**Walking toy robot: product brief**

**Who and why**
- Our brand sells retro toys online to collectors and to families with children from 8 years.
- Buyers want a space robot that walks, lights up, sounds and smokes. Returns in this class come from broken limbs and toys that fail on first use.

**What it does**
- Walks forward on smooth hard floors at 40 mm/s or more. The legs visibly swing and the arms move with them.
- Lights its eyes, plays a tone from each of three chest buttons, and puffs visible smoke from the mouth.
- Carries a 25 g toy ray gun in its right hand. Arms stay where a child poses them.
- Head turns by hand at least 40° each way.

**Limits**
- At most 440 mm high with the arms down, and 250 mm wide over the arms.
- At most 1.6 kg with cells.
- Runs at 3 V on two D cells (IEC R20, up to 34.2 mm across and 61.5 mm long), changed without tools.

**Abuse and safety**
- Holding a leg or forcing an arm must not break the drive.
- Where a leg moves in the body, the gap stays under 5 mm.
- A reversed cell does no harm.
- No liquid leaks, whichever way up the toy lies.
- Meets EN 71-1 and IEC 62115.
- Ships assembled, without cells, and survives a 1 m drop in its carton.

**Look**
- Black body with bright gold and silver trim.

**Making it**
- 100,000 a year.
- The maker is a toy moulder with a hand assembly line. It has no vacuum metalliser, and its workers use power drivers and simple presses.

# The design

## What the brief asks of the drive

At the 1.6 kg limit the robot weighs 16 N. It must move on 3 V while lamps, sound and a smoke heater share the cells. The other hard load is a child: a held leg turns the whole gear train into a brake.

## How it walks

| Choice | Sized at the brief's limits | Result |
|---|---|---|
| Driven wheels in the feet, rigid legs | Simple, but no leg swings | Fails the brief |
| Lifting each foot | Feet are 61 mm wide at 74 mm centres, so each ends 6.5 mm short of the midline | Falls inward on one foot |
| Shuffling on one-way rollers | Both feet stay down | Chosen |

Two cranks of 5 mm radius, half a turn apart, run in slotted levers 30 mm from the hips. Each leg swings asin(5/30) = 9.6° each way. With 111 mm from hip to ankle, one crank turn gives 4 × 111 × sin 9.6° = 74 mm of travel. At 50 rpm that is 62 mm/s. The ratchets take some of it back: one tooth of 12 is 30°, so a wheel of 10 mm radius can roll back up to 5 mm in each 37 mm step. That leaves at least 53 mm/s.

Each foot has two axles with rubber wheels and a ratchet. A 0.2 mm steel pawl lets each axle roll forward only. A levelling bar 24 mm ahead of the leg, with its pivots at the same heights, forms a parallelogram and keeps the sole flat. The sole clears the floor by only 1.2 mm, so carpet will drag on it.

## Torque from 3 V

A 260-size motor gives 1 mN m at 6,000 rpm. Four spur stages (8:32, 10:30, 10:30, 12:40) reduce it 120 to 1. At about 60% efficiency the crank gets 1 mN m × 120 × 0.6 = 0.07 N m. A worm drive of the same ratio at 35% would give 0.04 N m.

At mid-stroke one foot grips and the other rolls past it at 111 × (5/25 + 5/35) = 38 mm per radian of crank. The drive can push the rolling foot with 0.07 N m / 38 mm = 1.8 N, or 0.23 of the 8 N that it carries. With arms and pump included I estimate that walking needs up to 0.065 N m. That margin is thin, so the torque must be measured before the motor is settled.

## When a child holds on

A clutch on the crank shaft slips first. A 31 N spring presses the output gear on four dogs with flanks 30° from the face, at 5.2 mm radius: 31 × tan 30° × 5.2 mm = 0.09 N m before friction. Friction should bring it to 0.14 to 0.19 N m. At 0.19 N m the last gear's teeth carry 0.19 / 12 mm = 16 N, so that stage is module 0.6 and the others 0.5. If weak cells stall the motor before the clutch slips, the 0.65 A resettable fuse may stay closed: such fuses are sure to trip only at about twice their rating, and the current then stays under 1.1 A. A fuse that trips lower, or a cut-out on the board, must be chosen and tested.

A connecting rod rocks the shoulder shaft by asin(5/19.3) = 15° each way. In each shoulder a 70 N spring presses the arm on its hub, which should slip at about 0.2 N m. The heavier arm needs about 60 g × 60 mm + 25 g × 130 mm, or 0.07 N m.

## Weight, balance and fingers at the hips

The cells stand upright in the back of the torso. A thigh is about 38 mm wide inside, so a 34.2 mm cell there would leave no room for the linkage.

The hip shaft is 4 mm steel. Its ends lie between ledges of the back shell, and the gearbox supports its middle. With 16 N on one leg its bending moment is about 16 N × 23 × 15 / 38 = 145 N mm, or 23 MPa. The thigh's front and back are curved about the hip, to keep the gap to the body small as the leg swings.

## Smoke without leaks

The second connecting rod works a piston through 10 mm, which moves about 2.9 ml a turn through a duckbill valve. A self-limiting heater at 190 °C sits in a wick, which is pressed 2 mm into oil-soaked wadding. ABS would soften there, so the chamber and lid are glass-filled PPS. A hose on the neck's axis lets the head turn. The wadding holds the oil, and a dip tube stands above any free oil when the toy is upside down.

## Materials and processes

At 100,000 a year steel moulds and press tools are justified for the plastic and sheet pieces.

| Pieces | Material | Process and what it asks |
|---|---|---|
| Body, head, limb shells, soles, levelling bars, buttons, gun barrel and scope | ABS | Injection moulded; mostly 2 mm walls with draft |
| Feet, trim, gun halves, eye reflector | ABS | Moulded, then sprayed with mirror lacquer, as there is no metalliser |
| Visor | Clear red PS | Moulded |
| Gears, cranks, rocker, hubs, ratchets, piston and its pin | Acetal | Moulded |
| Gearbox halves, clutch | PA6 | Moulded; unlike the acetal that runs on them |
| Smoke chamber, lid | PPS-GF40 | Moulded, welded together by ultrasound; the brief lists no welder, so the maker must be asked to get one or buy the unit in |
| Wheels; piston cup | NR; NBR | Rubber moulded |
| Pinion | Brass C360 | Turned and hobbed |
| Leg levers, rods, hub plates | Steel DC01 | Stamped flat, zinc plated |
| Pawls | Spring steel 301 | Stamped |
| Cell contacts | Phosphor bronze | Stamped, nickel plated |
| Ankle pins; gear pins | Stainless 304; steel C10C | Cold headed and knurled |
| Clutch and shoulder springs | Spring steel | Coiled |
| Sound board | FR4 | Etched and soldered |
| Hexagonal shafts | Stainless 303 | Cut and turned from hexagon bar |
| Hip and bar shafts | 42CrMo4 | Cut from bar, tempered; soft enough for push-on retainers to bite |

Motor, bulbs, speaker, switches, heater, valve, hose, screws and clips are bought.

## Wires past moving parts

Current passes a 2 A resettable fuse and then the main switch, which stops everything. Six plugs meet on the back of one board behind the chest. Slotted ribs hold the motor and switch leads off the linkage, and the eye leads pass the neck near its axis. Ribs standing 1 mm proud of each plus contact admit a cell's nub but not its flat end.

## Building it by hand

1. Close the gearbox on its gears, press on the cranks, then hang both legs on their shafts.
2. Fit the smoke unit to the gearbox and stand the head on it, still without its ears.
3. Screw the chest to these standing works.
4. Lay the robot on its chest, plug in all leads but that of the cells, and add the shoulders and arm rod.
5. Plug in the cell lead, close the back with five screws, then fit cells, hinged backpack and latch.
6. Try lamps and smoke, take the cells out again, then cement on the ears.

A quarter turn of the latch frees the backpack for new cells. The five rear screws open the torso. The ears bridge the head's seam, so a bulb can't be changed without breaking cement.

## Check against the brief

| Target | Verdict |
|---|---|
| 440 mm high, 250 mm wide | Met: 395 mm with the arms down, and 218 mm |
| 1.6 kg | Estimated at 1.3 kg; to be tested |
| 40 mm/s | 53 to 62 mm/s at rated speed. With everything on I expect the supply to sag to 2.5 V and the motor to about 4,500 rpm, which gives 39.7 to 46 mm/s. That can miss, so the ratchets need finer teeth or the motor a faster winding; to be tested |
| Legs swing, arms move with them | Met: 9.6° and 15° each way |
| Eyes, tones and smoke together | To be tested |
| Arms hold their pose with a 25 g gun | 0.2 against 0.07 N m by estimate; to be tested |
| Head 40° each way | Met: 45° |
| Two D cells, no tools | Met: they take 68.4 mm of the bay's 68.8 mm width, their length leaves 9 mm for the spring, and the latch turns by hand |
| Held leg or forced arm | Clutch and shoulders slip, at a torque that depends on grease. On weak cells the motor may stall first, and needs the lower fuse or cut-out named above. Near the ends of a leg's swing the crank's leverage loads the lever harder before the clutch slips; the peak on lever, crank pin and screw must be worked out, then tested |
| Leg gap under 5 mm | Drawn under 5 mm through the stride, with little to spare behind the thigh; to be tested |
| Reversed cell | Met: its flat end can't touch |
| No leaks | To be tested in every position |
| EN 71-1, IEC 62115 | To be tested; the 190 °C heater and its oil are the hardest items |
| 1 m carton drop | To be tested; the backpack thins to about 1.6 mm on its steep slopes |
| Bright trim | Met when new; lacquer wear on the feet is to be tested |

design.py (build123d, millimetres) builds the pieces and their assembly, and ends with product, the parts list, where each made piece names the folder of its shop programs. Its other words: bodies: what moves as one, the first standing still; joins: how the copies of a body hold; joints: a tree, each at 0 in the pose drawn; stops: copies that meet at the end of a range; loops: pins that close a linkage; couples: gears, screws, belts and cables; rolls: how it runs on the floor; cables: drawn only; order: each copy with the way it comes from, and how far; show: about six seconds of the product at work; along: threaded on before the wire is fixed; bends: pressed aside as the other moves; yearly: how many are made in a year; spec: the ratings, loads, sizes and flows of such a product; drives: what moves each axis; tools: tool points with their payload. Part 1 of 4:

FILE: design.py
"""Magnatron MT-2, a walking toy robot. It faces +y; its right hand is at +x."""
import math
from bisect import bisect
from functools import cache
from itertools import accumulate

from build123d import *

# ---------------------------------------------------------------- sizes
WALL, DRAFT, RIB_DRAFT, SIDE_DRAFT = 2, 1.2, 0.6, 2.5  # edge breaks and root radii under 0.5 are left out
SCREW_D, PILOT_D, CLEAR_D, BOSS_D, WELL_D, WELL_WALL = 2.6, 2.2, 2.9, 5.8, 5.6, 1.4
PIN_D, PIN_RUN, PIN_TIGHT, HINGE_RUN, HINGE_TIGHT, GLUE = 3, 3.2, 2.96, 2.25, 1.97, 0.03
SHAFT_D, SHAFT_RUN = 4, 4.2  # the hip shafts and the pins of the linkage
AXLE_AF, DRIVE_AF, HEX_TIGHT, RUBBER_TIGHT = 3, 4, 0.06, 0.4  # the flats carry the torque; clips or shoulders hold each hub endwise
CLIP_D, CLIP_T, CLIP_GROOVE = 3.2, 0.6, 0.7  # E-clip DIN 6799 3.2, and the width of its groove
WAVE_H = 0.7  # a spring washer, as fitted
LEAD, SHAFT_LEAD, GEAR_PIN_LEAD = 0.3, 0.5, 0.2  # lead-ins of bores and of shaft ends

HEAD_Z, HEAD_NOD, HEAD_TURN, NECK_SWING = 346.5, 6, 11, 45
SHOULDER_Z, ARM_X, ARM_POSE = 257, 85, {-1: -3, 1: 27}
ARM_RANGE = {-1: (-152.5, 154.5), 1: (-190, 102)}
HIP_Y, HIP_Z, LEG_X, ANKLE_Z, BAR_OFFSET = -22, 140, 37, 29, 24
CRANK_REACH, CRANK_LEAN, CRANK_R = 30, 20, 5

# Head, about its centre; it sits on the neck with a slight nod
HEAD_R, HEAD_H, HEAD_FLOOR = 59, 46, -38
CHIN_BAND_R, CHIN_BAND_H = 60.6, 13
WINDOW_R, MULLION_ANGLE, MULLION_W, VISOR_FOOT, VISOR_T = 56.6, 45, 4, 11.5, 1.3
BROW = [(-60, 20), (-30, 24.5, 40), (0, 31.5, 80), (30, 24.5, 40), (60, 20)]
BROW_PLATE = [(-24, 14, 3), (24, 14, 3), (29, 38), (-29, 38)]
GROOVE_X, GROOVE_W, GROOVE_DEEP, GROOVE_PAIR, TEMPLE_GROOVE = 9.2, 1, 0.7, 4, 2.8
STUD_AT, STUD_D, STUD_TOP, STUD_SLANT = (35.5, -5), 13, 46.3, 15
CROWN_Y, CROWN_T, CROWN_END, CROWN_PAD, CROWN_STEP = (-14, 4), 2, 21.5, 25, (46, 52)
EAR_X, EAR_R, EAR_T, EAR_SPIGOT_R, EAR_RIBS = 58.6, 19.8, 10, 16.7, 4
EAR_SEAT = [(19.3, 40), (19, EAR_X - 0.5), (EAR_SPIGOT_R, EAR_X - 0.1), (EAR_SPIGOT_R - 0.2, EAR_X + 6.7)]
EAR_POD, TEMPLE_X, TEMPLE_PROUD = [(31, 38), (26.5, 54), (22.5, 55), (21.8, EAR_X - 1)], 39, 1.3
EAR_PROP = (EAR_X - 1, 12.5, -35)  # outer face, half width, underside
EAR_BLOCK = [(0, 12, -26, 7), (9.5, 11.6, -25.6, 6.6), (17, 10, -15, -3)]  # x, half width, bottom, top
NECK_RIM = [(31.6, -33), (32.9, -42.5), (34.4, -42.5), (35.7, -33)]
NAPE = [(33.5, -27), (33.5, -39.5), (36, -39.5), (41.5, -34.5), (42.5, -27)]
CHEEK_AT, CHEEK_R = (173.4, 33, -22), 120  # the scoops beside the mouth: distance, bearing and rise of their centres
MOUTH_W, MOUTH_Z, MOUTH_BACK, MOUTH_BAR = 18, (-31.5, -12), 36, 1.5
MOUTH_SEAT = [(4.3, 41), (4.3, 34.4), (7.2, 34.4), (7.2, 26), (8.9, 26), (8.9, 41)]  # in plan, one of two angle ribs on which the grille's back is cemented
HEAD_SCREWS = [((17, -40), 11), ((-24, 0), 21), ((24, 0), 21)]  # place, height of the joint
EYE_X, EYE_Z, EYE_R, EYE_Y, BULB_D = 21, 20.5, 10, 23, 5.6
EYE_SCREWS, EYE_SEAT = [(-6, 13), (6, 13)], 30.5
NECK_R, NECK_JOURNAL_R, NECK_SCREW_X, NECK_BORE = 30.5, 20, 13, 17
RING_R, RING_TOP, RING_T, RING_LUG_R, RING_LUG_W = 26, 292, 3.5, 31, 6
COLLAR_SCREW_ANGLES, COLLAR_PILOT = (130, 290), [(26.4, 0.5), (27, -3), (27.9, -3), (28.6, 0.5)]  # unevenly set, so that the collar fits one way only
NECK_RAMP = (1.1, 2.6)  # height and run of the ramp under the roof, which presses the wave washer down as a torso half slides on
HOSE_ID, HOSE_OD, HOSE_BEND, HOSE_END, HOSE_KNEE, HOSE_FALL = 5, 7, 14, 285, 25, 15

# Torso; heights from the floor. Rows are height, half width, depth from the seam, fullness
TORSO_BOTTOM, TORSO_TOP = 122.5, 295
TRUNK = {1: [(150, 55, 45, 3.5), (165, 57.6, 47, 3.5), (190, 58, 48, 3.5), (225, 59, 49, 3.5), (255, 59.5, 49, 3.5), (267, 58.5, 48.5, 3.4), (276, 55.5, 46, 3.2), (284, 50, 42.5, 3), (291, 42.5, 38, 2.8), (297, 34, 33, 2.6)],
         -1: [(150, 55, 43, 3.7), (165, 57.6, 44, 3.7), (190, 58, 44, 3.7), (225, 59, 43, 3.6), (255, 59.5, 41, 3.5), (267, 58.5, 39, 3.4), (276, 55.5, 36, 3.2), (284, 50, 33, 3), (291, 42.5, 30, 2.8), (297, 34, 27, 2.6)]}
PELVIS = {1: [(120, 56, 46, 3.6), (162, 60, 49.3, 3.5), (165, 54, 43, 3.5)], -1: [(120, 56, 47, 4), (162, 60, 55, 3.8), (167, 52, 40, 3.7)]}
BELT_Z, YOKE_Z, BAND_PROUD = (177, 191), (250, 265), 1.6
SHIELD = [(160, 59, 49.2, 4.6), (199, 60, 51.5, 4.6), (250, 61, 52, 4.6), (268, 61, 51, 4.6)]
SHIELD_EDGE = [(15, 158), (16, 175), (25, 176), (26, 197), (35, 198), (46, 249), (47, 267.5)]
CHEST_PANEL, LABEL_PANEL, PANEL_DEEP = [(31.5, 202, 3), (39, 248, 3)], [(39, 253.5, 1.5), (40.5, 265, 1.5)], 0.7
CHEST_RIBS, CHEST_RIB_W = [((40, 189), (49.5, 251)), ((48, 189), (54, 251))], 2.6
SPRUE_Z, PIP_X = 224, -30
BLOCK_X, BLOCK_Z, BLOCK_DEPTH = (34, 60.6), 268, {1: 20, -1: 12}
BLOCK_RIM = [(36, 292.8), (58.2, 292.8, 1), (58.2, 275), (60, 275), (60, 294.6, 1.5), (36, 294.6)]
STUB_R, STUB_END, HUB_D = 28.5, 70, 22
GUSSET, GUSSET_DEPTH = [(50, 186), (57, 190), (66.5, 224, 5), (66.5, 238), (50, 238)], {1: 10, -1: 7}
KEEL_W, KEEL_Z, KEEL_DEPTH = 21, (117.5, 130), {1: 34, -1: 48.5}
HIP_PLATE_X, HIP_PLATE_Z, HIP_PLATE_DEPTH = 60.4, (130, 153), 6
HIP_STUDS, HIP_STUD_D = [(147, 60.2), (136, 59.2)], 5  # on the right hip: height and outer face
LEG_HOLE_X, LEG_HOLE_DEPTH = (13, 53.2), {1: 25.7, -1: 36.6}  # the gap round a thigh stays under 5 through the whole stride, and takes no finger
HIP_LEDGE_X, HIP_LEDGE_T, LUG_WEB = 50.4, 2.4, 12
BLOCK_SCREW, GUSSET_SCREW, KEEL_SCREW, KEEL_JOINT, SPIGOT_D = (55.5, 287), (61.5, 226), (0, 123), 12, 5.2
BUTTON_PITCH, BUTTON_Z, BUTTON_D, BUTTON_Y, BUTTON_SLANT, BUTTON_TRAVEL = 25, 281, 10, (33.5, 46), 22, 0.25
PLINTH_X, PLINTH_Y, PLINTH_Z = 50, -46, 153
BAY_X, BAY_Y, BAY_Z, SADDLES = 34.4, -19.5, (197.6, 269), (216, 243)
CELL_D, CELL_L, CELL_X, CELL_Y = 34.2, 61.5, 17.2, -37.5  # IEC R20 (D) cell, largest size
CONTACT_T, CONTACT_W, CONTACT_H, CONTACT_R, CONTACT_TAB, CONTACT_OFFSET = 0.4, 12, 24, 1.2, 5.3, 11.5
CELL_SPRING_L, POLE_RIB = 9, 1  # the spring presses a cell of 61.5 with 10 N, and one of 59.5 with 7.5 N
HINGE_Y, HINGE_Z, HINGE_R, HINGE_LUG, HINGE_KNUCKLE, PACK_OPEN = -50, 295.6, 2.8, (31.5, 42.5), (34.5, 39.5), 85
LATCH_Z, LATCH_L, LATCH_W, LATCH_T, LATCH_SLOT = 147.5, 17, 9.5, 2.5, (19, 12)
SWITCH_X, SWITCH_Z, SWITCH_TRAVEL, SWITCH_KNOB, SWITCH_LIP = 57.4, 141.5, 3, 6, 2.2  # in the plate on the left hip
BOARD_W, BOARD_Z, BOARD_Y, BOARD_T, BOARD_SCREW, BOARD_REST = 66, (238, 286), 29.2, 1.6, (13, 269), (27, 243)
# The sockets stand on the back of the board, left of the mast, where a finger reaches them through the open back
PLUGS = {"cells": (-5.5, 250.5), "motor": (-16, 250.5), "eyes": (-16, 258.5), "speaker": (-16, 242.5), "heater": (-5.5, 258.5), "switch": (-5.5, 242.5)}
PLUG_H, WIRE_D, SPEAKER_WIRE_D = 8, 1.4, 0.9  # 24 AWG, and 28 AWG for the JST ZH plug of the speaker
FORKS, FORK_Y, FENCE = {"motor": (-35, 211), "switch": (-45, 214)}, 29, (-19, 200, 240)  # they hold the wires off the linkage
SPEAKER_D, SPEAKER_Y, SPEAKER_Z, SPEAKER_LAND = 50, 47, 218, 14
VENT_X, VENT_Y, VENT_W = range(16, 37, 4), (30, 39), 2  # sound slots under the pelvis

# Backpack; depths from its rim. Rows are height, half width, depth, corner radius
PACK_Y = PLINTH_Y - 0.2
PACK_BASE = [(154.6, 42.6, 3, 1), (170, 42.6, 11.6, 2.5), (292.4, 42.6, 11.6, 2.5)]
PACK_STRIP = [(172, 48.4, 8.6, 2.5), (288.5, 48.4, 8.6, 2.5)]
PACK_FLANK = [(154.3, 48.8, 3.4, 1), (170, 48.8, 13.4, 4), (177, 49.6, 14.4, 4), (198, 49.6, 14.4, 4), (200.5, 46, 7.5, 2.5)]
PACK_BLOCK = [(154, 32.5, 11, 1), (157, 32.5, 12.4, 1), (164, 32, 28.4, 1.5), (206, 32, 29, 1.5)]
PACK_WEB = [(z, 17, depth, 2.5) for z, depth in ((203, 12.5), (207, 22), (213, 25.5), (262, 25.5), (270, 23.5), (278, 17.5), (285, 9.5))]
PACK_STRAP = [(222, 43.8, 40.4, 15.5), (236.3, 43.8, 40.4, 15.5)]
PACK_SEGMENTS, SEGMENT = [(217, 233), (238, 251), (256, 271)], (52, 11, 5)
FLANK_RIBS, WEB_RIB_PITCH = (179, 185, 191), 4
TANK_X, TANK_DEPTH = 25, 22.5
TANK = [(203.5, 15.8), (211.5, 15.8), (212.3, 14.3), (224, 14.3), (226, 15.6), (263.5, 15.6), (264.2, 14.7), (273.5, 14.7), (279, 12.2), (283, 14.2), (283.7, 15.6), (291.8, 15.6)]  # height, radius
TANK_CORE = [(203.5, 14.3), (226, 14.3), (240, 15.3), (261, 15.3), (264, 14.6), (272.5, 14.6), (279, 12), (285, 14.4), (291.8, 14.4)]
PACK_PLATE, PACK_NOTCH, PACK_FLOOR, PACK_HOLE = (22, 179, 203, 31), (16, 177), 12, (277, 10)
PACK_SLOT_W, PACK_SPINE_X = 2.2, 30
RIB_BREAK = [(6, -2.5), (6, 2.5), (2, 2.5), (2, 12)]  # about the hole between the tanks: the ribs end square where it and its slot would shave them to fins
TONGUE = [(15, 139.3, 2), (15, 146), (31, 146), (31, 153.5), (15.5, 153.5), (15.5, 160)]

# Arm, about the shoulder axis in its seam; x runs outward
DRUM_R, DRUM_X, DOME_X, DOME_FLAT = 28.6, 14.4, 20, -26
DOME = [(DRUM_R, 0), (27.6, 6), (24.5, 12), (19, 16.5), (10, 19.3), (0, DOME_X)]
DOME_PANEL, DOME_BOSS, ELBOW_BOSS = [(-17, -40), (17, -40), (17, 21, 16.5), (-17, 21, 16.5)], ((0, 7), 11, 24), ((-3, -64), 11, 20)
WRIST_BOSS = ((10, -76), 7, 17)
BAND_R, BAND_W = 31.6, 14
STEM_Y, STEM_X = 16.5, {1: 10.2, -1: 10.8}
SLEEVE_Z, SLEEVE_Y, SLEEVE_X, SLEEVE_SEAM, SLEEVE_RIBS, SLEEVE_RIB = (-50.7, -26.3), 19.8, 13.1, -11, 6, 1
WRIST, FOREARM_ANGLE = (17, -85), 35
FOREARM = [((0, -51), 0, 19.5, 14, 3), ((0, -53.5), 0, 21, 15.2, 4), ((1, -60.5), 13, 22.5, 15.2, 4), (WRIST, FOREARM_ANGLE, 18.5, 12, 4)]  # centre, angle, half depth, half width, radius
CUFF = [(-5.5, 18, 11.5, 4), (-4, 21.5, 15.8, 6), (-1.5, 21.5, 15.8, 6), (4.5, 18.5, 13, 6)]
FIST = [(1, 17, 11.5, 3), (7, 21.5, 15.3, 3), (15, 24, 17.2, 3), (27, 24.4, 17.5, 3), (37, 22, 16, 3), (44, 17, 12.4, 2.9), (48.5, 11, 7.8, 2.8)]
FINGERS, KNUCKLES = (-11, 0, 11), 27
ARM_SCREWS, GRIP_AT, GRIP_W, GRIP_T, GRIP_PEG = [(0, 19.5), (2, -65)], 25, 13, 8, 5.5
TRUNNION_D, TRUNNION_L = 4.4, 4  # on each side of the gun's grip
ARM_SPRING, ARM_SPRING_L = dict(wire=1.5, outer=13, active_coils=3, free_length=17.3), 11  # 70 N, so that an arm slips at 0.2 N m
HUB_SPIGOT_D, HUB_SPIGOT_L, HUB_PLATE_T, HUB_KEY = 8, WALL + ARM_SPRING_L, 1, 3.2

# Gun, about the middle of its flange; y runs to the muzzle
GUN_WALL = 1.6
GUN_AT = (53, 40)  # along and above the forearm, from the wrist
GUN_BODY = [(-60, 8, 7, 4), (-55, 11.5, 10, 6), (-22, 11.5, 10, 6), (-18, 10.5, 9, 6), (3.5, 10.5, 9, 6)]
GUN_FLANGE = [(15, -2), (16, -1), (16, 5), (14.5, 6.5)]
GUN_HOUSING, GUN_SIGHT, GUN_SNOUT, GRIP_END = (-34, -6, 25, 7), (-35, -28, 26, 11), (-12, 4.4, 23.8, 5.2), -39.5
BARREL_D, BARREL_L, BARREL_RIBS, BARREL_PITCH, BARREL_NECK, BARREL_START = 15, 45, 13, 2.5, 13, 2.9
SCOPE_Z, SCOPE_D, SCOPE_Y, SCOPE_KNOB = 18.5, 6, (-35.3, 13), (10, 7)

# Leg and foot, from the floor under the ankle. Rows are height, back, outer and inner half width, back radius
LEG_FRONT, SLOT_X, SLOT_Z = 43, 10.6, (70, 117)
LEG = [(14, -36, 31.5, 31.5, 14), (40, -36, 27.8, 27.8, 14), (50, -35, 25.8, 26.2, 13), (70, -18.5, 21, 22.7, 5), (81, -15.5, 20.5, 22.4, 4), (102, -13.3, 20, 22.3, 4), (112, -11.6, 16, 22.3, 4),
       (118, -10.6, 14.1, 22.3, 4), (122, -10.3, 12.8, 22.3, 4.5), (126, -13.8, 12.2, 22.3, 7), (131, -17, 11.8, 22.3, 10), (150, -17, 11.8, 22.3, 10)]
THIGH_FRONT = {122: 45.2, 126: 46.8, 131: 48, 150: 48}  # in the pelvis a thigh's front and back are curved about the hip, so that they keep their gap
SPUR = [(41, -51, 16), (63.5, -32, 16), (66, -16, 16)]  # height, back, half width
LEG_UNDERCUT = [(-60, 67.5), (-60, 0), (70, 0), (70, 52.3), (38, 52.6), (34, 56.5, 4), (20, 55, 14), (12.5, 36), (9.5, 12.8, 10.5), (-7, 19.7, 8)]
LEG_TOP_CUT = [(-30, 155), (-30, 145.3), (7.8, 145.3), (10, 131, 4), (31, 130.5, 3), (35, 134), (60, 134), (60, 155)]
ROLL_AT, ROLL, KNEE_AT, KNEE_D, ANKLE_D, ANKLE_X = (42.5, 62), [(8, 0), (7.7, 15), (6.4, 15.5), (6, 24.5)], (22, 87), 15, 16, 33
ANKLE_SOCKET, ANKLE_KNURL = (25, 31.2), 5.5  # mouth and floor of the pin's seat in each shell, and the knurl on each end of the pin
SHIN_FLAP, FLAP_W = [(41.2, 47), (43.4, 47), (43.4, 55), (40.9, 55)], 32
LEG_SCREWS, LEVER_SCREW_Z = [(-2, 79), (11.5, 119)], 100
FOOT_HALF, HEEL_Y, TOE_Y, HEEL_R, TOE_R = 30.5, -53, 73, 23, 29
SOLE_Z, RIM_Z, DECK_Z, HEEL_BOSS_Y = (1.2, 11), 16.5, 22.5, -29
TOE_CAP = [(14, 1.6), (19, 2.4), (24, 5), (28, 9.5), (30.5, 15)]  # height, inset
TOWER = [(13, (16.3, -41.5), (26, -16), (25.3, 20), (16.3, 47)), (37, (14, -34), (23.4, -15), (22.5, 20), (15, 44)), (48, (13, -28), (21.2, -14), (20, 18), (14, 35.5)), (57, (12, -22), (19, -10), (18, 16), (13, 27))]
BAR_HOLE_Y, BAR_W, BAR_FACE, BAR_EYE = (13, 35), 18, 9, 12
ROLLER_Y, WHEEL_R, WHEEL_X, WHEEL_TEETH, JOURNAL_D = (-20, 46), 10, (10, 18), 24, 5.6
RATCHET_R, RATCHET_ROOT, RATCHET_TEETH, RATCHET_W = 6.5, 5.3, 12, 6
PAWL_L, PAWL_W, PAWL_T, PAWL_LIFT = 24, 5.6, 0.2, 5.45
PAWL_GUIDE, PAWL_GUIDE_T, PAWL_GUIDE_H = 10, 1.4, 2  # two ribs, ahead of its screw, keep the toe pawl in line with its ratchet
CHEEK_X, SOLE_SCREWS = (6.3, 8.5), (-44, 63)

# Drive: 8:32, 10:30, 10:30, 12:40, or 120 to 1
MODULES, SHIFT, WHEEL_SHIFT, BACKLASH = (0.5, 0.5, 0.5, 0.6), 0.3, -0.1, 0.12  # the backlash comes off the wheels, so that the pinions keep their tip lands
STAGES, STAGE_ANGLES = [(8, 32), (10, 30), (10, 30), (12, 40)], (73, 55, -38, 0)
GEAR_X, GEAR_W, PINION_W, GEAR_PIN_D, GEAR_PIN_L = (-9.5, -5.5, -1.5, 3), 3, 4.5, 2, 23.5
PINION_L, PINION_BORE, KNURL_D = 5, 2, 2.02  # reamed, and pressed on the knurled end of the motor's 2 mm shaft
CASE_X = 13
CASE = [(-30, 133, 6), (14, 133, 8), (33, 154, 8), (36, 194, 12), (2, 194, 6), (-28, 180, 10)]
CASE_SCREWS, CASE_LUG = [(-10, 147), (-0.5, 185), (21, 152)], (32, 26, 153)
MAST_Y, MAST_SCREWS, MAST_FACE, MAST_TOP = (5, 22), (238, 248), 4, 256
MOTOR_D, MOTOR_L, MOTOR_HOLES = 23.8, 27, 14  # 260 can: 2 mm shaft, two M2 holes
CLUTCH_X, CLUTCH_R, CLUTCH_SLEEVE = 10, 7, 6.6
DOGS, DOG_R, DOG_D, DOG_H, DOG_FLANK = 4, 5.2, 3, 0.6, 60  # flat cones, which lift the gear against the friction of its teeth and bore
CLUTCH_SPRING = dict(wire=1, outer=9.2, active_coils=4, free_length=18.7)  # 31 N seated and 33 on the dogs' tips: they slip at 0.14 N m freshly greased and at 0.19 dry; walking asks 0.065
CRANK_JOURNAL, LEVER_X, ROD_X, STRIP_T, ROD_L, ROCKER_R, ROCKER_HUB = 7, 23, 24.7, 1.2, 84, 19.3, 9
PUMP_Y, PUMP_BORE, PUMP_Z, PISTON_H = 13.7, 19, 238, (7, 5)
CUP_T, CUP_H, CUP_LIP_D, CUP_STUD_D, CUP_BARB = 1.2, 3.8, 19.5, 4, 0.5
CHAMBER, CHAMBER_Z, CHAMBER_T, STANDPIPE_H, WADDING_T = (-10, 37.5, -9, 24.9), (265, 281), 1.6, 5, 7
SOCKET_D, SOCKET_TOP, DIP_D, DIP_L = 10.4, 297, 4.2, 4
HEATER_AT, HEATER_SPAN, HEATER_D, PORT_D = (5, 16), 14, 5, 3
WICK_SINK = 2  # how deep the lid presses the heater's wick into the wadding

CRANK_AT = (HIP_Y + CRANK_REACH * math.sin(math.radians(CRANK_LEAN)), HIP_Z + CRANK_REACH * math.cos(math.radians(CRANK_LEAN)))
PUMP_X = ROD_X + STRIP_T / 2
PLATE_Z = (BAY_Z[0] + CONTACT_T + 0.05, BAY_Z[1] - CONTACT_T - 0.05)  # the faces of the cell contacts
OIL_FLOOR = CHAMBER_Z[0] + CHAMBER_T
HUB_FLANGE = STUB_END - WALL - 0.6 - (ARM_X - DRUM_X)


# ---------------------------------------------------------------- shapes that many pieces share
def tan(degrees):
    return math.tan(math.radians(degrees))


def polar(r, degrees, about=(0, 0)):
    return about[0] + r * math.cos(math.radians(degrees)), about[1] + r * math.sin(math.radians(degrees))


def point(axis, a, b, h):
    """The point at height h along the axis, over (a, b) on the two other axes."""
    return Vector({"x": (h, a, b), "y": (a, h, b), "z": (a, b, h)}[axis])


def rect(a0, a1, b0, b1, r=0):
    return [(a0, b0, r), (a1, b0, r), (a1, b1, r), (a0, b1, r)]


def both(half):
    """An outline from its right half."""
    return [*half, *((-p[0], *p[1:]) for p in reversed(half))]


def hexagon(af):
    return [polar(af / math.sqrt(3), 60 * k) for k in range(6)]


def corners(points):
    """Each corner of an outline: its place, its radius and the ways to its neighbours."""
    spots = [Vector(p[0], p[1]) for p in points]
    for k, p in enumerate(points):
        yield spots[k], p[2] if len(p) > 2 else 0, (spots[k - 1] - spots[k]).normalized(), (spots[(k + 1) % len(spots)] - spots[k]).normalized()


def outline(points, place):
    """A closed wire through corners (a, b) or (a, b, radius); place puts (a, b) in space."""
    runs = []
    for p, r, back, ahead in corners(points):
        half = math.radians(back.get_angle(ahead)) / 2
        run = [p + back * (r / math.tan(half)), p + (back + ahead).normalized() * (r / math.sin(half) - r), p + ahead * (r / math.tan(half))] if r else [p]
        runs.append([place(v.X, v.Y) for v in run])
    edges = []
    for run, following in zip(runs, runs[1:] + runs[:1]):
        edges += [Edge.make_three_point_arc(*run)] if len(run) > 1 else []
        edges.append(Edge.make_line(run[-1], following[0]))
    return Wire(edges)


def inset(points, t):
    """The outline moved inward by t."""
    way = math.copysign(1, sum(p[0] * q[1] - q[0] * p[1] for p, q in zip(points, points[1:] + points[:1])))
    out = []
    for p, r, back, ahead in corners(points):
        n0, n1 = Vector(back.Y, -back.X) * way, Vector(-ahead.Y, ahead.X) * way
        q = p + (n0 + n1) * (t / (1 + n0.dot(n1)))
        out.append((q.X, q.Y, r and max(r - t * math.copysign(1, ahead.cross(back).Z * way), 0.3)))
    return out


def layers(points, axis, levels, ruled=True):
    """An outline lofted through levels (height, inset)."""
    return Solid.make_loft([outline(inset(points, t), lambda a, b: point(axis, a, b, h)) for h, t in levels], ruled)


def prism(points, axis, h0, h1, draft=DRAFT):
    """An outline drawn from h0 to h1; it narrows by the draft."""
    if draft:
        return layers(points, axis, [(h0, 0), (h1, abs(h1 - h0) * tan(draft))])
    return Solid.extrude(Face(outline(points, lambda a, b: point(axis, a, b, h0))), point(axis, 0, 0, h1 - h0))


def brick(x0, x1, y0, y1, z0, z1):
    return Solid.make_box(abs(x1 - x0), abs(y1 - y0), abs(z1 - z0), Plane((min(x0, x1), min(y0, y1), min(z0, z1))))


def turned(profile, axis, at=(0, 0), ring=False):
    """A profile of (radius, height) turned about the axis; unless it is a ring, it is closed along the axis."""
    profile = list(profile) if ring else [*([(0, profile[0][1])] if profile[0][0] else []), *profile, *([(0, profile[-1][1])] if profile[-1][0] else [])]
    face = Face(outline(profile, lambda r, h: point(axis, *polar(r, 80, at), h)))
    return Solid.revolve(face, 360, Axis(point(axis, *at, 0), point(axis, 0, 0, 1)))


def peg(d, axis, at, h0, h1, draft=0):
    """A pin of diameter d at h0, which narrows toward h1 by the draft."""
    return turned([(d / 2, h0), (d / 2 - abs(h1 - h0) * tan(draft), h1)], axis, at)


def fused(*solids):
    return solids[0].fuse(*solids[1:])


def twins(solid):
    """A feature on the right, and its mirror image on the left."""
    return [solid, solid.mirror(Plane.YZ)]


def u_section(a0, a1, depth, radii, place, past=0, draft=SIDE_DRAFT):
    """Half of a box section: a0 to a1 at the seam, with draft and round corners; it begins past behind the seam."""
    r0, r1 = (max(r, 0.3) for r in (radii if isinstance(radii, tuple) else (radii, radii)))
    lean = tan(draft)
    return outline([(a0 - past * lean, -past), (a1 + past * lean, -past), (a1 - depth * lean, depth, r1), (a0 + depth * lean, depth, r0)], place)


def oval_section(half, depth, n, place, past=0):
    """Half of a full oval, with draft at the seam; n is 2 for an ellipse and 4 for a rounded box."""
    high, lean = depth + past, tan(SIDE_DRAFT) * depth
    turns = [k * math.pi / 400 for k in range(401)]
    rise = [math.sin(a) ** (2 / n) if 0 < k < 400 else 0 for k, a in enumerate(turns)]
    fine = [place((half - lean * r * (1 - r / 2)) * math.copysign(abs(math.cos(a)) ** (2 / n), math.cos(a)), high * r - past) for a, r in zip(turns, rise)]
    run = [0, *accumulate((b - a).length for a, b in zip(fine, fine[1:]))]
    spots = [(bisect(run, s := run[-1] * k / 14) - 1, s) for k in range(1, 14)]
    points = [fine[0], *(fine[i] + (fine[i + 1] - fine[i]) * ((s - run[i]) / (run[i + 1] - run[i])) for i, s in spots), fine[-1]]
    ways = [(place(-lean, way * high) - place(0, 0)).normalized() * (run[-1] / 14) for way in (1, -1)]
    return Wire([Edge.make_spline(points, ways, parameters=list(range(15)), scale=False), Edge.make_line(fine[-1], fine[0])])


def at_height(rows, s):
    """The row at s, on curves that pass through the given rows and don't overshoot them."""
    steps = [b[0] - a[0] for a, b in zip(rows, rows[1:])]
    rates = [[(v - u) / h for u, v in zip(a, b)] for a, b, h in zip(rows, rows[1:], steps)]
    slopes = [rates[0], *([2 * p * q / (p + q) if p * q > 0 else 0 for p, q in zip(a, b)] for a, b in zip(rates, rates[1:])), rates[-1]]
    k = min(max(bisect([r[0] for r in rows], s) - 1, 0), len(steps) - 1)
    f, h = (s - rows[k][0]) / steps[k], steps[k]
    return [(1 + 2 * f) * (1 - f) ** 2 * a + f * (1 - f) ** 2 * h * p + f * f * (3 - 2 * f) * b + f * f * (f - 1) * h * q for a, b, p, q in zip(rows[k], rows[k + 1], slopes[k], slopes[k + 1])]


def flowing(rows, t, place, count, end=0, bunch=1):
    """A smooth half body through rows (along, half width, depth, fullness), t inside its skin; it stops end short of the last row, where its sections bunch."""
    wires = []
    for k in range(count):
        s = rows[0][0] + (rows[-1][0] - end - rows[0][0]) * (1 - (1 - k / (count - 1)) ** bunch)
        (_, half, depth, n), ahead, behind = at_height(rows, s), at_height(rows, s + 0.5), at_height(rows, s - 0.5)
        across, deep = (t * min(math.hypot(1, ahead[i] - behind[i]), 1.8) for i in (1, 2))
        lean = tan(DRAFT) * (k == count - 1)
        wires.append(oval_section(half - across, depth - deep, n, lambda a, h: place(a, h, s - h * lean), 0.5 * (t > 0)))
    return Solid.make_loft(wires)


def boxy(rows, t, place, draft=SIDE_DRAFT, lean=DRAFT):
    """A half body with flat facets through rows (along, half width, depth, radius), t inside its skin; its ends lean in for draft."""
    wires = []
    for k, (s, half, depth, r) in enumerate(rows):
        end = (k == 0) - (k == len(rows) - 1)
        wires.append(u_section(t - half, half - t, depth - t, r - t, lambda a, h: place(a, h, s + end * (t + h * tan(lean))), 0.5 * (t > 0), draft))
    return Solid.make_loft(wires, True)


def boss(axis, at, seat, root, d=BOSS_D):
    """A screw boss from its seat back to the wall."""
    return peg(d, axis, at, seat, root, -RIB_DRAFT)


def pilot(axis, at, seat, floor):
    """The cored hole in a boss, with a lead-in."""
    way = math.copysign(1, floor - seat)
    return turned([(SCREW_D / 2, seat - way * 0.01), (PILOT_D / 2, seat + way * 0.4), (PILOT_D / 2 - (abs(floor - seat) - 0.4) * tan(RIB_DRAFT), floor)], axis, at)


def hex_socket(af, floor, grip, mouth):
    """A hexagonal press seat from its floor to grip, which opens with draft from there to the lead-in at its mouth."""
    throat = mouth - math.copysign(LEAD, mouth - grip)
    wide = abs(throat - grip) * tan(DRAFT)
    return layers(hexagon(af - HEX_TIGHT), "z", [(floor, 0), (grip, 0), (throat, -wide), (mouth, -wide - LEAD)])


def lead_in(d, axis, at, face, way):
    """The chamfer at the mouth of a bore, which runs that way from the face."""
    return turned([(d / 2 + LEAD + 0.5, face - way * 0.5), (d / 2 - 0.2, face + way * (LEAD + 0.2))], axis, at)


def well(axis, at, seat, mouth, t=0):
    """The tube in which a screw's head is sunk, from the boss that it meets out to the wall."""
    return peg(WELL_D + 2 * (WELL_WALL - t), axis, at, seat + math.copysign(t, mouth - seat), mouth, -RIB_DRAFT)


def well_bore(axis, at, seat, mouth):
    way = math.copysign(1, mouth - seat)
    return turned([(CLEAR_D / 2, seat - way), (CLEAR_D / 2, seat + way * WALL), (WELL_D / 2, seat + way * WALL), (WELL_D / 2 + abs(mouth - seat) * tan(RIB_DRAFT), mouth)], axis, at)


def well_socket(axis, at, seat, mouth):
    """The ring on a well's end that locates the boss of the other half."""
    way, inner, outer = math.copysign(1, seat - mouth), BOSS_D / 2 + 0.12, WELL_D / 2 + WELL_WALL
    return turned([(inner, seat), (inner + 0.15, seat + way * 1.2), (outer - 0.05, seat + way * 1.2), (outer, seat)], axis, at, ring=True)


# ---------------------------------------------------------------- head
@cache
def dome(t):
    """The egg of the head, t inside its skin."""
    arc = Edge.make_spline([Vector((HEAD_R - t) * c, 0, (HEAD_H - t) * s) for c, s in (polar(1, a) for a in range(-90, 91, 15))], [(1, 0, 0), (-1, 0, 0)])
    return Solid.revolve(Face(Wire([arc, Edge.make_line(arc @ 1, arc @ 0)])), 360, Axis.Z).rotate(Axis.Z, 15)


def ear_mount(t, side):
    """The seat of the right ear, with the stepped pod behind it."""
    seat = turned([*((r - t, x - t * (x > 45)) for r, x in EAR_SEAT), (1.2, EAR_SEAT[-1][1] + 0.4 - t)], "x")
    pod = turned([*((r - t * 1.1, x - t * 0.9) for r, x in EAR_POD), (1.2, EAR_X - 0.4 - t)], "x")
    return [seat, pod & behind_crown(0, t, side)]


def behind_crown(x, t, side):
    return prism(rect(x, 80, -60, (CROWN_Y[0] - 0.5 if side > 0 else -4) - t), "z", -side * 2, side * 45)


def temples(side):
    """The raised crescents behind the ears."""
    return twins(dome(-TEMPLE_PROUD) & behind_crown(TEMPLE_X, 0, side) & brick(0, 80, -80, 0, 0, side * 50))


def upright(solid):
    """A feature that is square to the neck, in the frame of the nodding head."""
    return solid.rotate(Axis.X, HEAD_NOD)


def stud(t):
    top = Plane((*STUD_AT, STUD_TOP - t), z_dir=(tan(STUD_SLANT), 0, 1))
    return peg(STUD_D - 2 * t, "z", STUD_AT, 28, 55, 2).split(top, Keep.BOTTOM)


@cache
def head_top_form(t):
    band = peg(2 * (CHIN_BAND_R - t), "z", (0, 0), -2, CHIN_BAND_H - t, 1.5) & prism(rect(-70, 70, 17 + t, 70), "z", -3, 20)
    form = fused(dome(t), band, *(s for mount in ear_mount(t, 1) for s in twins(mount)), *twins(stud(t)))
    return form & brick(-80, 80, -80, 80, -0.5 * (t > 0), 60)


@cache
def head_bottom_form(t):
    face, half, bottom = EAR_PROP
    prop = prism(rect(25, face - t, t - half, half - t, 1), "z", -6, bottom + t)
    distance, bearing, rise = CHEEK_AT
    scoop = Solid.make_sphere(CHEEK_R + t, Plane((0, distance, 0))).rotate(Axis.X, rise).rotate(Axis.Z, -bearing)
    form = fused(dome(t).cut(*twins(scoop)), *(s for mount in (*ear_mount(t, -1), prop) for s in twins(mount)))
    return form.cut(brick(-80, 80, -80, 80, 0.5 * (t > 0), 60), upright(peg(76, "z", (0, 2), HEAD_FLOOR + t, -60)))


def panes(t, draft):
    """The three panes of the visor in plan, drawn upward; t smaller than their windows."""
    window = prism(inset([*BROW, (60, 70), (-60, 70)], t), "z", 9, 50, draft) & peg(2 * (WINDOW_R - t), "z", (0, 0), 8, 51, draft)
    mullion = prism(rect(-MULLION_W / 2 - t, MULLION_W / 2 + t, 10, 70), "z", 7, 52, -draft)
    return window.cut(*(mullion.rotate(Axis.Z, a) for a in (-MULLION_ANGLE, MULLION_ANGLE)))


def nape_grooves(side):
    """The grooves that run down the back of the head: two pairs in the middle, and one before each temple."""
    lines = [(TEMPLE_X - 1, TEMPLE_GROOVE / 2), *((GROOVE_X + way * GROOVE_PAIR / 2, GROOVE_W / 2) for way in (-1, 1))]
    slabs = [prism(rect(x - half, x + half, -70, CROWN_Y[0] - 1), "z", -side, side * 50, -0.7) for x, half in lines]
    return [s.cut(dome(GROOVE_DEEP)) for slab in slabs for s in twins(slab)]


def make_head_top():
    wall_top = HEAD_H + 3
    bosses = [boss("z", at, seat, wall_top) for at, seat in HEAD_SCREWS] + [boss("z", at, EYE_SEAT, wall_top) for at in EYE_SCREWS]
    with BuildPart() as shell:
        add(head_top_form(0))
        add([dome(-0.9) & prism(BROW_PLATE, "z", 25, wall_top), *temples(1)])
        add(head_top_form(WALL).cut(*bosses), mode=Mode.SUBTRACT)
        add(panes(0, -RIB_DRAFT), mode=Mode.SUBTRACT)
        add(nape_grooves(1), mode=Mode.SUBTRACT)
        add([pilot("z", at, seat, seat + 17) for at, seat in HEAD_SCREWS], mode=Mode.SUBTRACT)
        add([pilot("z", at, EYE_SEAT, EYE_SEAT + 11.5) for at in EYE_SCREWS], mode=Mode.SUBTRACT)
    return shell.part


def mouth(t):
    return rect(t - MOUTH_W / 2, MOUTH_W / 2 - t, MOUTH_Z[0] + t, MOUTH_Z[1] - t)


def mouth_window():
    """The opening for the grille, which ends on the faces of its seat."""
    return prism(mouth(-0.05), "y", MOUTH_BACK - GLUE, 80, -RIB_DRAFT)


COLLAR_SCREWS = [polar(NECK_SCREW_X, angle) for angle in COLLAR_SCREW_ANGLES]


def make_head_bottom():
    below = HEAD_FLOOR - 9
    collar_pilot = turned([(r, HEAD_FLOOR + z) for r, z in COLLAR_PILOT], "z", ring=True) & prism(rect(-16, 16, -40, 40), "z", HEAD_FLOOR + 1, below, 2)
    screw_seats = [upright(Vector(*at, HEAD_FLOOR + WALL / 2)) for at in COLLAR_SCREWS]
    mouth_seat = twins(prism(MOUTH_SEAT, "z", HEAD_FLOOR + WALL, MOUTH_Z[1] - 0.5, RIB_DRAFT))
    with BuildPart() as shell:
        add(head_bottom_form(0))
        add(temples(-1))
        add(nape_grooves(-1), mode=Mode.SUBTRACT)
        add(upright(turned(NECK_RIM, "z", ring=True)))
        add(upright(turned(NAPE, "z", ring=True) & prism(rect(-60, 60, -60, 4), "z", -26, -45, 8)))
        add(head_bottom_form(WALL).cut(*mouth_seat, *(well("z", at, seat, below) for at, seat in HEAD_SCREWS)), mode=Mode.SUBTRACT)
        add([well("z", at, seat, -1) for at, seat in HEAD_SCREWS] + [well_socket("z", at, seat, below) for at, seat in HEAD_SCREWS])
        add([well_bore("z", at, seat, below) for at, seat in HEAD_SCREWS], mode=Mode.SUBTRACT)
        add(mouth_window(), mode=Mode.SUBTRACT)
        add([upright(arc) for arc in collar_pilot.solids()])
        add([peg(CLEAR_D + 0.1, "z", (p.X, p.Y), p.Z - WALL, p.Z + WALL) for p in screw_seats], mode=Mode.SUBTRACT)
        with Locations((0, -HEAD_FLOOR * tan(HEAD_NOD), HEAD_FLOOR + 1)):
            Cylinder(NECK_BORE / 2 + 1, 4 * WALL, mode=Mode.SUBTRACT)
    return shell.part


def visor_plan():
    """The visor in plan: its panes and a flange that is cemented behind the brow."""
    return prism(inset([*BROW, (60, 70), (-60, 70)], -3), "z", VISOR_FOOT, 50)


def make_visor():
    with BuildPart() as visor:
        add(dome(WALL + GLUE) & visor_plan())
        add(dome(0.5) & panes(0.05, RIB_DRAFT) & brick(-70, 70, 0, 70, VISOR_FOOT, 50))
        add(dome(WALL + VISOR_T), mode=Mode.SUBTRACT)
    return visor.part


def make_crown_band():
    back, front = CROWN_Y
    with BuildPart() as band:
        add(dome(-CROWN_T) & prism(rect(-70, 70, back, front), "z", CROWN_END, 55))
        add(dome(-CROWN_T - 0.8) & prism(rect(-CROWN_PAD, CROWN_PAD, back + 2, front - 2, 1.5), "z", 35, 55))
        add(twins(dome(-CROWN_T - 2) & prism(rect(*CROWN_STEP, back + 1.2, front - 1.2), "z", CROWN_END + 1, 45)))
        add(dome(-GLUE), mode=Mode.SUBTRACT)
        add(twins(peg(STUD_D - 0.1, "z", STUD_AT, 28, 55)), mode=Mode.SUBTRACT)
    return band.part


def ear_drum(r):
    """A drum whose outer face has draft above and below its middle."""
    low = EAR_T - 25 * tan(RIB_DRAFT)
    return peg(2 * r, "x", (0, 0), 0, 20) & prism([(-1, -25), (low, -25), (EAR_T, 0), (low, 25), (-1, 25)], "y", -25, 25, 0)


def ear_hollow():
    return peg(2 * EAR_SPIGOT_R + 0.15, "x", (0, 0), 0, EAR_T - WALL, DRAFT)


def make_ear_disc():
    pitch = (EAR_T - 0.6) / EAR_RIBS
    ribs = [p for k in range(EAR_RIBS) for p in ((EAR_R - 1.5, k * pitch), (EAR_R - 0.5, (k + 0.25) * pitch, 0.5), (EAR_R - 0.5, (k + 0.75) * pitch, 0.5))]
    with BuildPart() as disc:
        add(ear_drum(EAR_R))
        add(brick(-1, 20, -30, 30, -30, 0).cut(turned([(EAR_R - 1.5, -2), *ribs, (EAR_R - 1.5, EAR_T - 0.6), (EAR_R - 1.5, 22)], "x")), mode=Mode.SUBTRACT)
        add(ear_hollow(), mode=Mode.SUBTRACT)
    return disc.part


def ear_block_form(t):
    rows = [(x - t * (k == 2) - 0.5 * (t > 0 and k == 0) - t * 0.4 * (k == 1), half - t, z0 + t * (1 - 0.3 * (k == 2)), z1 - t * (1 - 0.3 * (k == 2))) for k, (x, half, z0, z1) in enumerate(EAR_BLOCK)]
    block = Solid.make_loft([outline(rect(-half, half, z0, z1), lambda a, b: point("x", a, b, x)) for x, half, z0, z1 in rows], True)
    return block.fuse(prism(rect(t - 8, 8 - t, -30.5 + t, -21), "x", rows[0][0], 6 - t))


def ear_clearance():
    return peg(2 * EAR_R + 0.6, "x", (0, 0), -1, EAR_T, RIB_DRAFT)


def make_ear_block():
    with BuildPart() as block:
        add(ear_block_form(0))
        add([ear_block_form(1.6), ear_clearance()], mode=Mode.SUBTRACT)
    return block.part


def make_mouth_grille():
    slot, middle = (MOUTH_W - 4 * MOUTH_BAR) / 3, (0, sum(MOUTH_Z) / 2)
    with BuildPart() as grille:
        add(prism(mouth(0), "y", MOUTH_BACK, 62, RIB_DRAFT) & dome(-1.2))
        add([prism(rect(x - slot / 2 + 0.2, x + slot / 2 - 0.2, MOUTH_Z[0] + 1.7, MOUTH_Z[1] - 2), "y", MOUTH_BACK + 1.6, 62, -RIB_DRAFT) for x in (-slot - MOUTH_BAR + 0.15, 0, slot + MOUTH_BAR - 0.15)], mode=Mode.SUBTRACT)
        add(peg(HOSE_ID + 0.8, "y", middle, MOUTH_BACK, MOUTH_BACK - 8, RIB_DRAFT))  # nozzle for the smoke hose
        add(peg(PORT_D, "y", middle, MOUTH_BACK - 9, MOUTH_BACK + 3), mode=Mode.SUBTRACT)
    return grille.part


def eye_cup(t):
    return [(BULB_D / 2 + 1.38 - t, EYE_Y - 12), (BULB_D / 2 + 1.45 - t, EYE_Y - 7), (EYE_R - 2.5 - t, EYE_Y - 5 + t / 2), (EYE_R - t, EYE_Y - 1.5 + t / 2), (EYE_R - t, EYE_Y)]


def make_eye_reflector():
    """Two cups for the eye bulbs, on a plate with a slotted shelf for its screws."""
    with BuildPart() as reflector:
        add([turned(eye_cup(0), "y", (x, EYE_Z)) for x in (-EYE_X, EYE_X)])
        add(prism(rect(-EYE_X + 4, EYE_X - 4, EYE_Z - 7, EYE_SEAT - 0.1), "y", EYE_Y, EYE_Y - 1.6, 0))
        add(prism(rect(-11, 11, EYE_SEAT - WALL - 0.1, EYE_SEAT + 0.1), "y", EYE_Y, EYE_SCREWS[0][1] - 4, RIB_DRAFT))
        add([turned(eye_cup(1.35), "y", (x, EYE_Z)) for x in (-EYE_X, EYE_X)], mode=Mode.SUBTRACT)
        add([prism([(x - 1.7, y - 5), (x + 1.7, y - 5), (x + 1.45, y + 1.5, 1.3), (x - 1.45, y + 1.5, 1.3)], "z", EYE_SEAT - 3, EYE_SEAT + 1, 0) for x, y in EYE_SCREWS], mode=Mode.SUBTRACT)
    return reflector.part


def collar_profile(t):
    step, top = TORSO_TOP + 0.1 - RING_TOP, HEAD_Z + HEAD_FLOOR - RING_TOP
    edge = [(NECK_R - 0.2 - t, step + t)] if t else [(NECK_R - 1.2, step), (NECK_R - 0.2, step + 0.6)]
    return [(NECK_JOURNAL_R - 0.1 - t, t), (NECK_JOURNAL_R - t, step + t), *edge, (NECK_R + 0.1 - t, top)]


def make_neck_collar():
    """It is screwed under the head from inside; a driver reaches the head's own screws through its shoulder."""
    step, top = collar_profile(0)[1][1], collar_profile(0)[-1][1]
    (x, _), _ = HEAD_SCREWS[-1]
    with BuildPart() as collar:
        add(turned(collar_profile(0), "z"))
        add(turned(collar_profile(WALL), "z"), mode=Mode.SUBTRACT)
        add([*twins(boss("z", (NECK_SCREW_X, 0), 13, 1)), *(boss("z", at, top, 1) for at in COLLAR_SCREWS)])
        add([*twins(pilot("z", (NECK_SCREW_X, 0), 0, 11.5)), *(pilot("z", at, top, WALL) for at in COLLAR_SCREWS)], mode=Mode.SUBTRACT)
        add(twins(peg(WELL_D + 0.4, "z", (x, (TORSO_TOP + 1 - HEAD_Z) * tan(HEAD_NOD)), step, step + WALL)), mode=Mode.SUBTRACT)
        Hole(NECK_BORE / 2)
    return collar.part


def make_neck_ring():
    """The flange under the torso's roof."""
    with BuildPart() as ring:
        with BuildSketch():
            Circle(RING_R)
            Rectangle(RING_LUG_W, RING_LUG_R, align=(Align.CENTER, Align.MAX))
            Circle(NECK_BORE / 2, mode=Mode.SUBTRACT)
            with GridLocations(2 * NECK_SCREW_X, 0, 2, 1):
                Circle(CLEAR_D / 2, mode=Mode.SUBTRACT)
        extrude(amount=-RING_T, taper=DRAFT)
    return ring.part


# ---------------------------------------------------------------- torso; side is 1 for the front half and -1 for the back
def on_torso(side):
    return lambda a, h, z: Vector(a, side * h, z)


def hoops(rows, t, side):
    """Flat-sided bands through rows of the torso."""
    return Solid.make_loft([oval_section(half - t, depth - t, n, lambda a, h: Vector(a, side * h, z), 0.5 * (t > 0)) for z, half, depth, n in rows], True)


@cache
def trunk(t, side):
    return flowing(TRUNK[side], t, on_torso(side), 24)


def band(z0, z1, side):
    """A raised band round the trunk."""
    rows = [(at_height(TRUNK[side], z), proud) for z, proud in ((z0 - 1.5, -0.7), (z0, BAND_PROUD), (z1, BAND_PROUD), (z1 + 1.5, -0.7))]
    return hoops([(z, half + proud, depth + proud, n) for (z, half, depth, n), proud in rows], 0, side)


def from_seam(points, depth, t, side):
    """A block that stands on the seam."""
    return prism(inset(points, t), "y", -side * 0.5 * (t > 0), side * (depth - t))


def battery_bay(t):
    return prism(inset(rect(-BAY_X, BAY_X, *BAY_Z, 3), -t), "y", BAY_Y + t, -60, -DRAFT)


@cache
def torso_form(t, side):
    """One half of the torso, t inside its skin."""
    pelvis = hoops([(z - t * 0.9 * (k > 0), *row) for k, (z, *row) in enumerate(PELVIS[side])], t, side)
    stub = peg(2 * (STUB_R - t), "x", (0, SHOULDER_Z), 40, 75) & from_seam(rect(30, STUB_END, 200, 310), 40, t, side)
    block = from_seam(rect(*BLOCK_X, BLOCK_Z, TORSO_TOP + 3), BLOCK_DEPTH[side], t, side)
    parts = [trunk(t, side), pelvis, *twins(stub), *twins(block), *twins(from_seam(GUSSET, GUSSET_DEPTH[side], t, side))]
    if side > 0:
        parts.append(hoops(SHIELD, t, side) & prism(inset(both(SHIELD_EDGE), t), "y", 35, 56, 4))
    else:
        parts.append(from_seam(rect(-PLINTH_X - 1, PLINTH_X + 1, PLINTH_Z, TORSO_TOP + 3, 3), -PLINTH_Y, t, side))
    form = fused(*parts) & prism(rect(-90, 90, TORSO_BOTTOM + t, TORSO_TOP - t), "y", -side, side * 70, 0.8)
    if side < 0:
        form = form.cut(prism(rect(-70, 70, PLINTH_Z + 0.6 - t, 310), "y", PLINTH_Y + t, -70, -DRAFT), battery_bay(t))
    return form.fuse(from_seam(rect(-KEEL_W / 2, KEEL_W / 2, *KEEL_Z, 1.5), KEEL_DEPTH[side], t, side))

def neck_ramps(side):
    """Ramps under the roof, round the neck and along the seam: the edges pass over the free wave washer."""
    (rise, run), r, roof = NECK_RAMP, NECK_JOURNAL_R + 0.2, TORSO_TOP - WALL - 0.2
    cone = turned([(r + 2 * run, roof - rise), (r - run / 4, roof + rise * 1.25)], "z")
    wedge = prism([(-side, roof - rise), (side * 2 * run, roof - rise), (-side * run / 4, roof + rise * 1.25), (-side, roof + rise * 1.25)], "x", -RING_R - 1, RING_R + 1, 0)
    return [cone & brick(-40, 40, -40, 40, RING_TOP + 0.3, TORSO_TOP), wedge & brick(-40, 40, -40, 40, RING_TOP + 0.3, TORSO_TOP)]


def seam_openings(side):
    """What passes between the halves: neck, shoulder hubs, legs and the switch."""
    neck = peg(2 * NECK_JOURNAL_R + 0.4, "z", (0, 0), TORSO_TOP - 4, TORSO_TOP + 2)
    hub = peg(HUB_D + 0.4, "x", (0, SHOULDER_Z), STUB_END - 4, STUB_END + 2)
    (x0, x1), depth = LEG_HOLE_X, LEG_HOLE_DEPTH[side]
    leg = prism([(x0, -side), (x1, -side), (x1 - 0.9, side * depth, 4 if side > 0 else 9), (x0 + 0.6, side * depth, 4 - side)], "z", TORSO_BOTTOM - 2, TORSO_BOTTOM + 3.5, 0)
    return [neck, *neck_ramps(side), *twins(hub), *twins(leg), *switch_pocket(side)]


def switch_pocket(side):
    """The slide switch's frame is caught in a slot between the halves."""
    cuts = [(50, SWITCH_X, 6.1, 3), (SWITCH_X - 0.05, SWITCH_X + 0.65, 9.9, 3), (SWITCH_X, HIP_PLATE_X + 2, 1.5 + SWITCH_TRAVEL / 2 + 0.6, 1.9)]
    return [brick(-x0, -x1, -side, side * deep, SWITCH_Z - half, SWITCH_Z + half) for x0, x1, half, deep in cuts]


def switch_pad(side):
    """It backs the switch's upper ear where the wall leans away."""
    return prism(rect(-HIP_PLATE_X, SWITCH_LIP - SWITCH_X, SWITCH_Z, HIP_PLATE_Z[1]), "y", 0, side * 20, -RIB_DRAFT)


def torso_skin(side):
    plate = from_seam(rect(-HIP_PLATE_X, -56.5, *HIP_PLATE_Z), HIP_PLATE_DEPTH, 0, side)
    studs = [peg(HIP_STUD_D, "x", (0, z), 56.5, 62) & from_seam(rect(50, x, *HIP_PLATE_Z), HIP_PLATE_DEPTH, 0, side) for z, x in HIP_STUDS]
    bands = [band(*BELT_Z, side), band(*YOKE_Z, side)]
    if side < 0:
        bands = [b.cut(brick(-PLINTH_X + 3, PLINTH_X - 3, -70, 1, 100, 300)) for b in bands]
    return fused(torso_form(0, side), *bands, plate, *studs)


BUTTONS = [(k * BUTTON_PITCH, BUTTON_Z) for k in (-1, 0, 1)]
BLOCK_SCREWS, GUSSET_SCREWS, BOARD_SCREWS = ([(-x, z), (x, z)] for x, z in (BLOCK_SCREW, GUSSET_SCREW, BOARD_SCREW))
CASE_LUG_SCREWS = [(x, CASE_LUG[2]) for x in (-CASE_LUG[0], CASE_LUG[0])]
CONTACT_REACH = CONTACT_TAB + CONTACT_R  # from a contact's screw to the face of its plate
CONTACT_SCREWS = [*((x - CONTACT_OFFSET, PLATE_Z[1] - CONTACT_REACH) for x in (-CELL_X, CELL_X)), (0, PLATE_Z[0] + CONTACT_REACH)]
WIRE_HOLES = [(x, z - 10.5) for x, z in CONTACT_SCREWS[:2]]


def button_holes():
    return [peg(BUTTON_D + 0.45, "y", at, BUTTON_Y[0], BUTTON_Y[1] + 3, RIB_DRAFT) for at in BUTTONS]


def cradle(side, z0, z1):
    """Two ribs that follow the gearbox's edge."""
    return twins(prism(rect(7, 8, z0, z1), "y", side * 20, side * 56, -RIB_DRAFT).cut(prism(CASE, "x", -20, 20, 0)))


def wire_fork(x, z):
    """A slotted rib into which a pair of wires is pressed."""
    rib = prism(rect(x - 3.5, x + 3.5, z - 0.55, z + 0.55), "y", FORK_Y - 4, 56, -RIB_DRAFT)
    return rib.cut(prism(rect(x - WIRE_D, x + WIRE_D, z - 2, z + 2), "y", FORK_Y + 1.5, FORK_Y - 5, -RIB_DRAFT))


def lug_web(x, z):
    """It braces a mounting boss against the chest wall, above and below."""
    tip = CASE_LUG[1] + 2
    return prism([(tip, z - 2.5), (50, z - LUG_WEB), (50, z + LUG_WEB), (tip, z + 2.5)], "x", x - 2, x + 2, 0) & prism(rect(x - 0.6, x + 0.6, z - 20, z + 20), "y", tip, 56, -RIB_DRAFT)


def speaker_lands():
    """Three lands carry the speaker's rim."""
    r, centre = SPEAKER_D / 2, Axis((0, 0, SPEAKER_Z), (0, 1, 0))
    seat = turned([(r - 1.6, 56), (r - 1.4, SPEAKER_Y), (r + 0.05, SPEAKER_Y), (r + 0.15, SPEAKER_Y - 3), (r + 1.3, SPEAKER_Y - 3), (r + 1.5, 56)], "y", (0, SPEAKER_Z), ring=True)
    land = seat & prism(rect(-SPEAKER_LAND / 2, SPEAKER_LAND / 2, SPEAKER_Z + 10, SPEAKER_Z + 40), "y", SPEAKER_Y - 4, 57, -DRAFT)
    return [land.rotate(centre, 120 * k) for k in range(3)]


def sound_slots():
    """The grille in the floor of the pelvis, on its right side."""
    return [prism(rect(x - VENT_W / 2, x + VENT_W / 2, *VENT_Y, 0.5), "z", TORSO_BOTTOM - 1, TORSO_BOTTOM + WALL + 1) for x in VENT_X]


def make_torso_front():
    wall = 56
    seats = [(at, 0, 17, 7.2) for at in BLOCK_SCREWS] + [(at, 0, 7.8, BOSS_D) for at in GUSSET_SCREWS] + [(KEEL_SCREW, KEEL_JOINT, 31.5, 8)]
    seats += [(at, BOARD_Y, 44.5, BOSS_D) for at in BOARD_SCREWS] + [(at, CASE_LUG[1] + 1.3, 44, BOSS_D) for at in CASE_LUG_SCREWS]
    guides = [peg(BUTTON_D + 3, "y", at, BUTTON_Y[0] + 0.5, wall, -RIB_DRAFT) for at in BUTTONS]
    rests = twins(prism(rect(BOARD_REST[0] - 3, BOARD_REST[0] + 3, BOARD_REST[1] - 0.55, BOARD_REST[1] + 0.55), "y", BOARD_Y, wall, -RIB_DRAFT))  # behind the sockets
    inside = [*guides, *speaker_lands(), *rests, switch_pad(1), *cradle(1, 144, 184), *(lug_web(*at) for at in CASE_LUG_SCREWS), *(wire_fork(*at) for at in FORKS.values())]
    ribs = [trunk(-1.2, 1) & prism([(x0, z0), (x0 + CHEST_RIB_W, z0), (x1 + CHEST_RIB_W, z1), (x1, z1)], "y", 15, 50, 0.8) for (x0, z0), (x1, z1) in CHEST_RIBS]
    with BuildPart() as shell:
        add(torso_skin(1))
        add([s for rib in ribs for s in twins(rib)])
        add([prism(both(panel), "y", 45, wall, -3).cut(hoops(SHIELD, PANEL_DEEP, 1)) for panel in (CHEST_PANEL, LABEL_PANEL)], mode=Mode.SUBTRACT)
        add(turned([(4.4, 50.2), (4, 51.6), (3, 51.6), (2.6, 50.2)], "y", (0, SPRUE_Z), ring=True))
        add(turned([(2.6, 49.5), (1.2, 50.9)], "y", (PIP_X, SPRUE_Z)))
        add(twins(prism(BLOCK_RIM, "y", BLOCK_DEPTH[1] - 0.5, BLOCK_DEPTH[1] + 0.8)))
        add(torso_form(WALL, 1).cut(*(boss("y", at, seat, wall, d) for at, seat, _, d in seats), *inside), mode=Mode.SUBTRACT)
        add([pilot("y", at, seat, floor) for at, seat, floor, _ in seats], mode=Mode.SUBTRACT)
        add(button_holes(), mode=Mode.SUBTRACT)
        add([brick(x - 2.2, x + 2.2, BUTTON_Y[0], BUTTON_Y[0] + WALL + 0.4, z - 8, z) for x, z in BUTTONS], mode=Mode.SUBTRACT)
        add([peg(SPIGOT_D + 0.2, "y", at, 0, 0.9, 10) for at in BLOCK_SCREWS], mode=Mode.SUBTRACT)
        add([s for slot in sound_slots() for s in twins(slot)], mode=Mode.SUBTRACT)
        add(seam_openings(1), mode=Mode.SUBTRACT)
    return shell.part


TORSO_WELLS = [(at, 0, -BLOCK_DEPTH[-1] - 1) for at in BLOCK_SCREWS] + [(KEEL_SCREW, KEEL_JOINT, -52)]
LATCH_SEAT = PACK_Y - PACK_FLOOR - 0.1
LATCH_END = LATCH_SEAT - LATCH_T - WAVE_H


def hinge_pin_holes(x0, x1, d):
    return twins(peg(d, "x", (HINGE_Y, HINGE_Z), x0, x1))


def saddle(z):
    """A rib across the bay in which both cells lie."""
    rib = prism(rect(-BAY_X - 1, BAY_X + 1, z - 0.8, z + 0.8), "y", BAY_Y + 0.5, CELL_Y + 5, RIB_DRAFT)
    return rib.cut(*twins(peg(CELL_D + 0.2, "z", (CELL_X, CELL_Y + 0.1), z - 2, z + 2)))


def pole_ribs():
    """Two ribs stand proud of each plus contact: a cell's nub passes between them, but its flat end can't touch."""
    ends = [(-CELL_X, PLATE_Z[1] - POLE_RIB, BAY_Z[1] + 1.2), (CELL_X, BAY_Z[0] - 1.2, PLATE_Z[0] + POLE_RIB)]
    return [prism(rect(x + dx - 0.9, x + dx + 0.9, z0, z1), "y", BAY_Y + 0.5, PLINTH_Y + 0.5, RIB_DRAFT) for x, z0, z1 in ends for dx in (-CONTACT_W / 2 - 1.2, CONTACT_W / 2 + 1.2)]


def hip_ledges():
    """Each end of the hip shaft lies between two ledges, which set the body's weight straight on the legs."""
    levels = [(HIP_Y + 5, 0.6), (HIP_Y + 2.5, 0), (-56, -0.35)]
    middles = [HIP_Z + way * (SHAFT_RUN + HIP_LEDGE_T) / 2 for way in (-1, 1)]
    return [s for z in middles for s in twins(layers(rect(HIP_LEDGE_X, 62, z - HIP_LEDGE_T / 2, z + HIP_LEDGE_T / 2), "y", levels))]
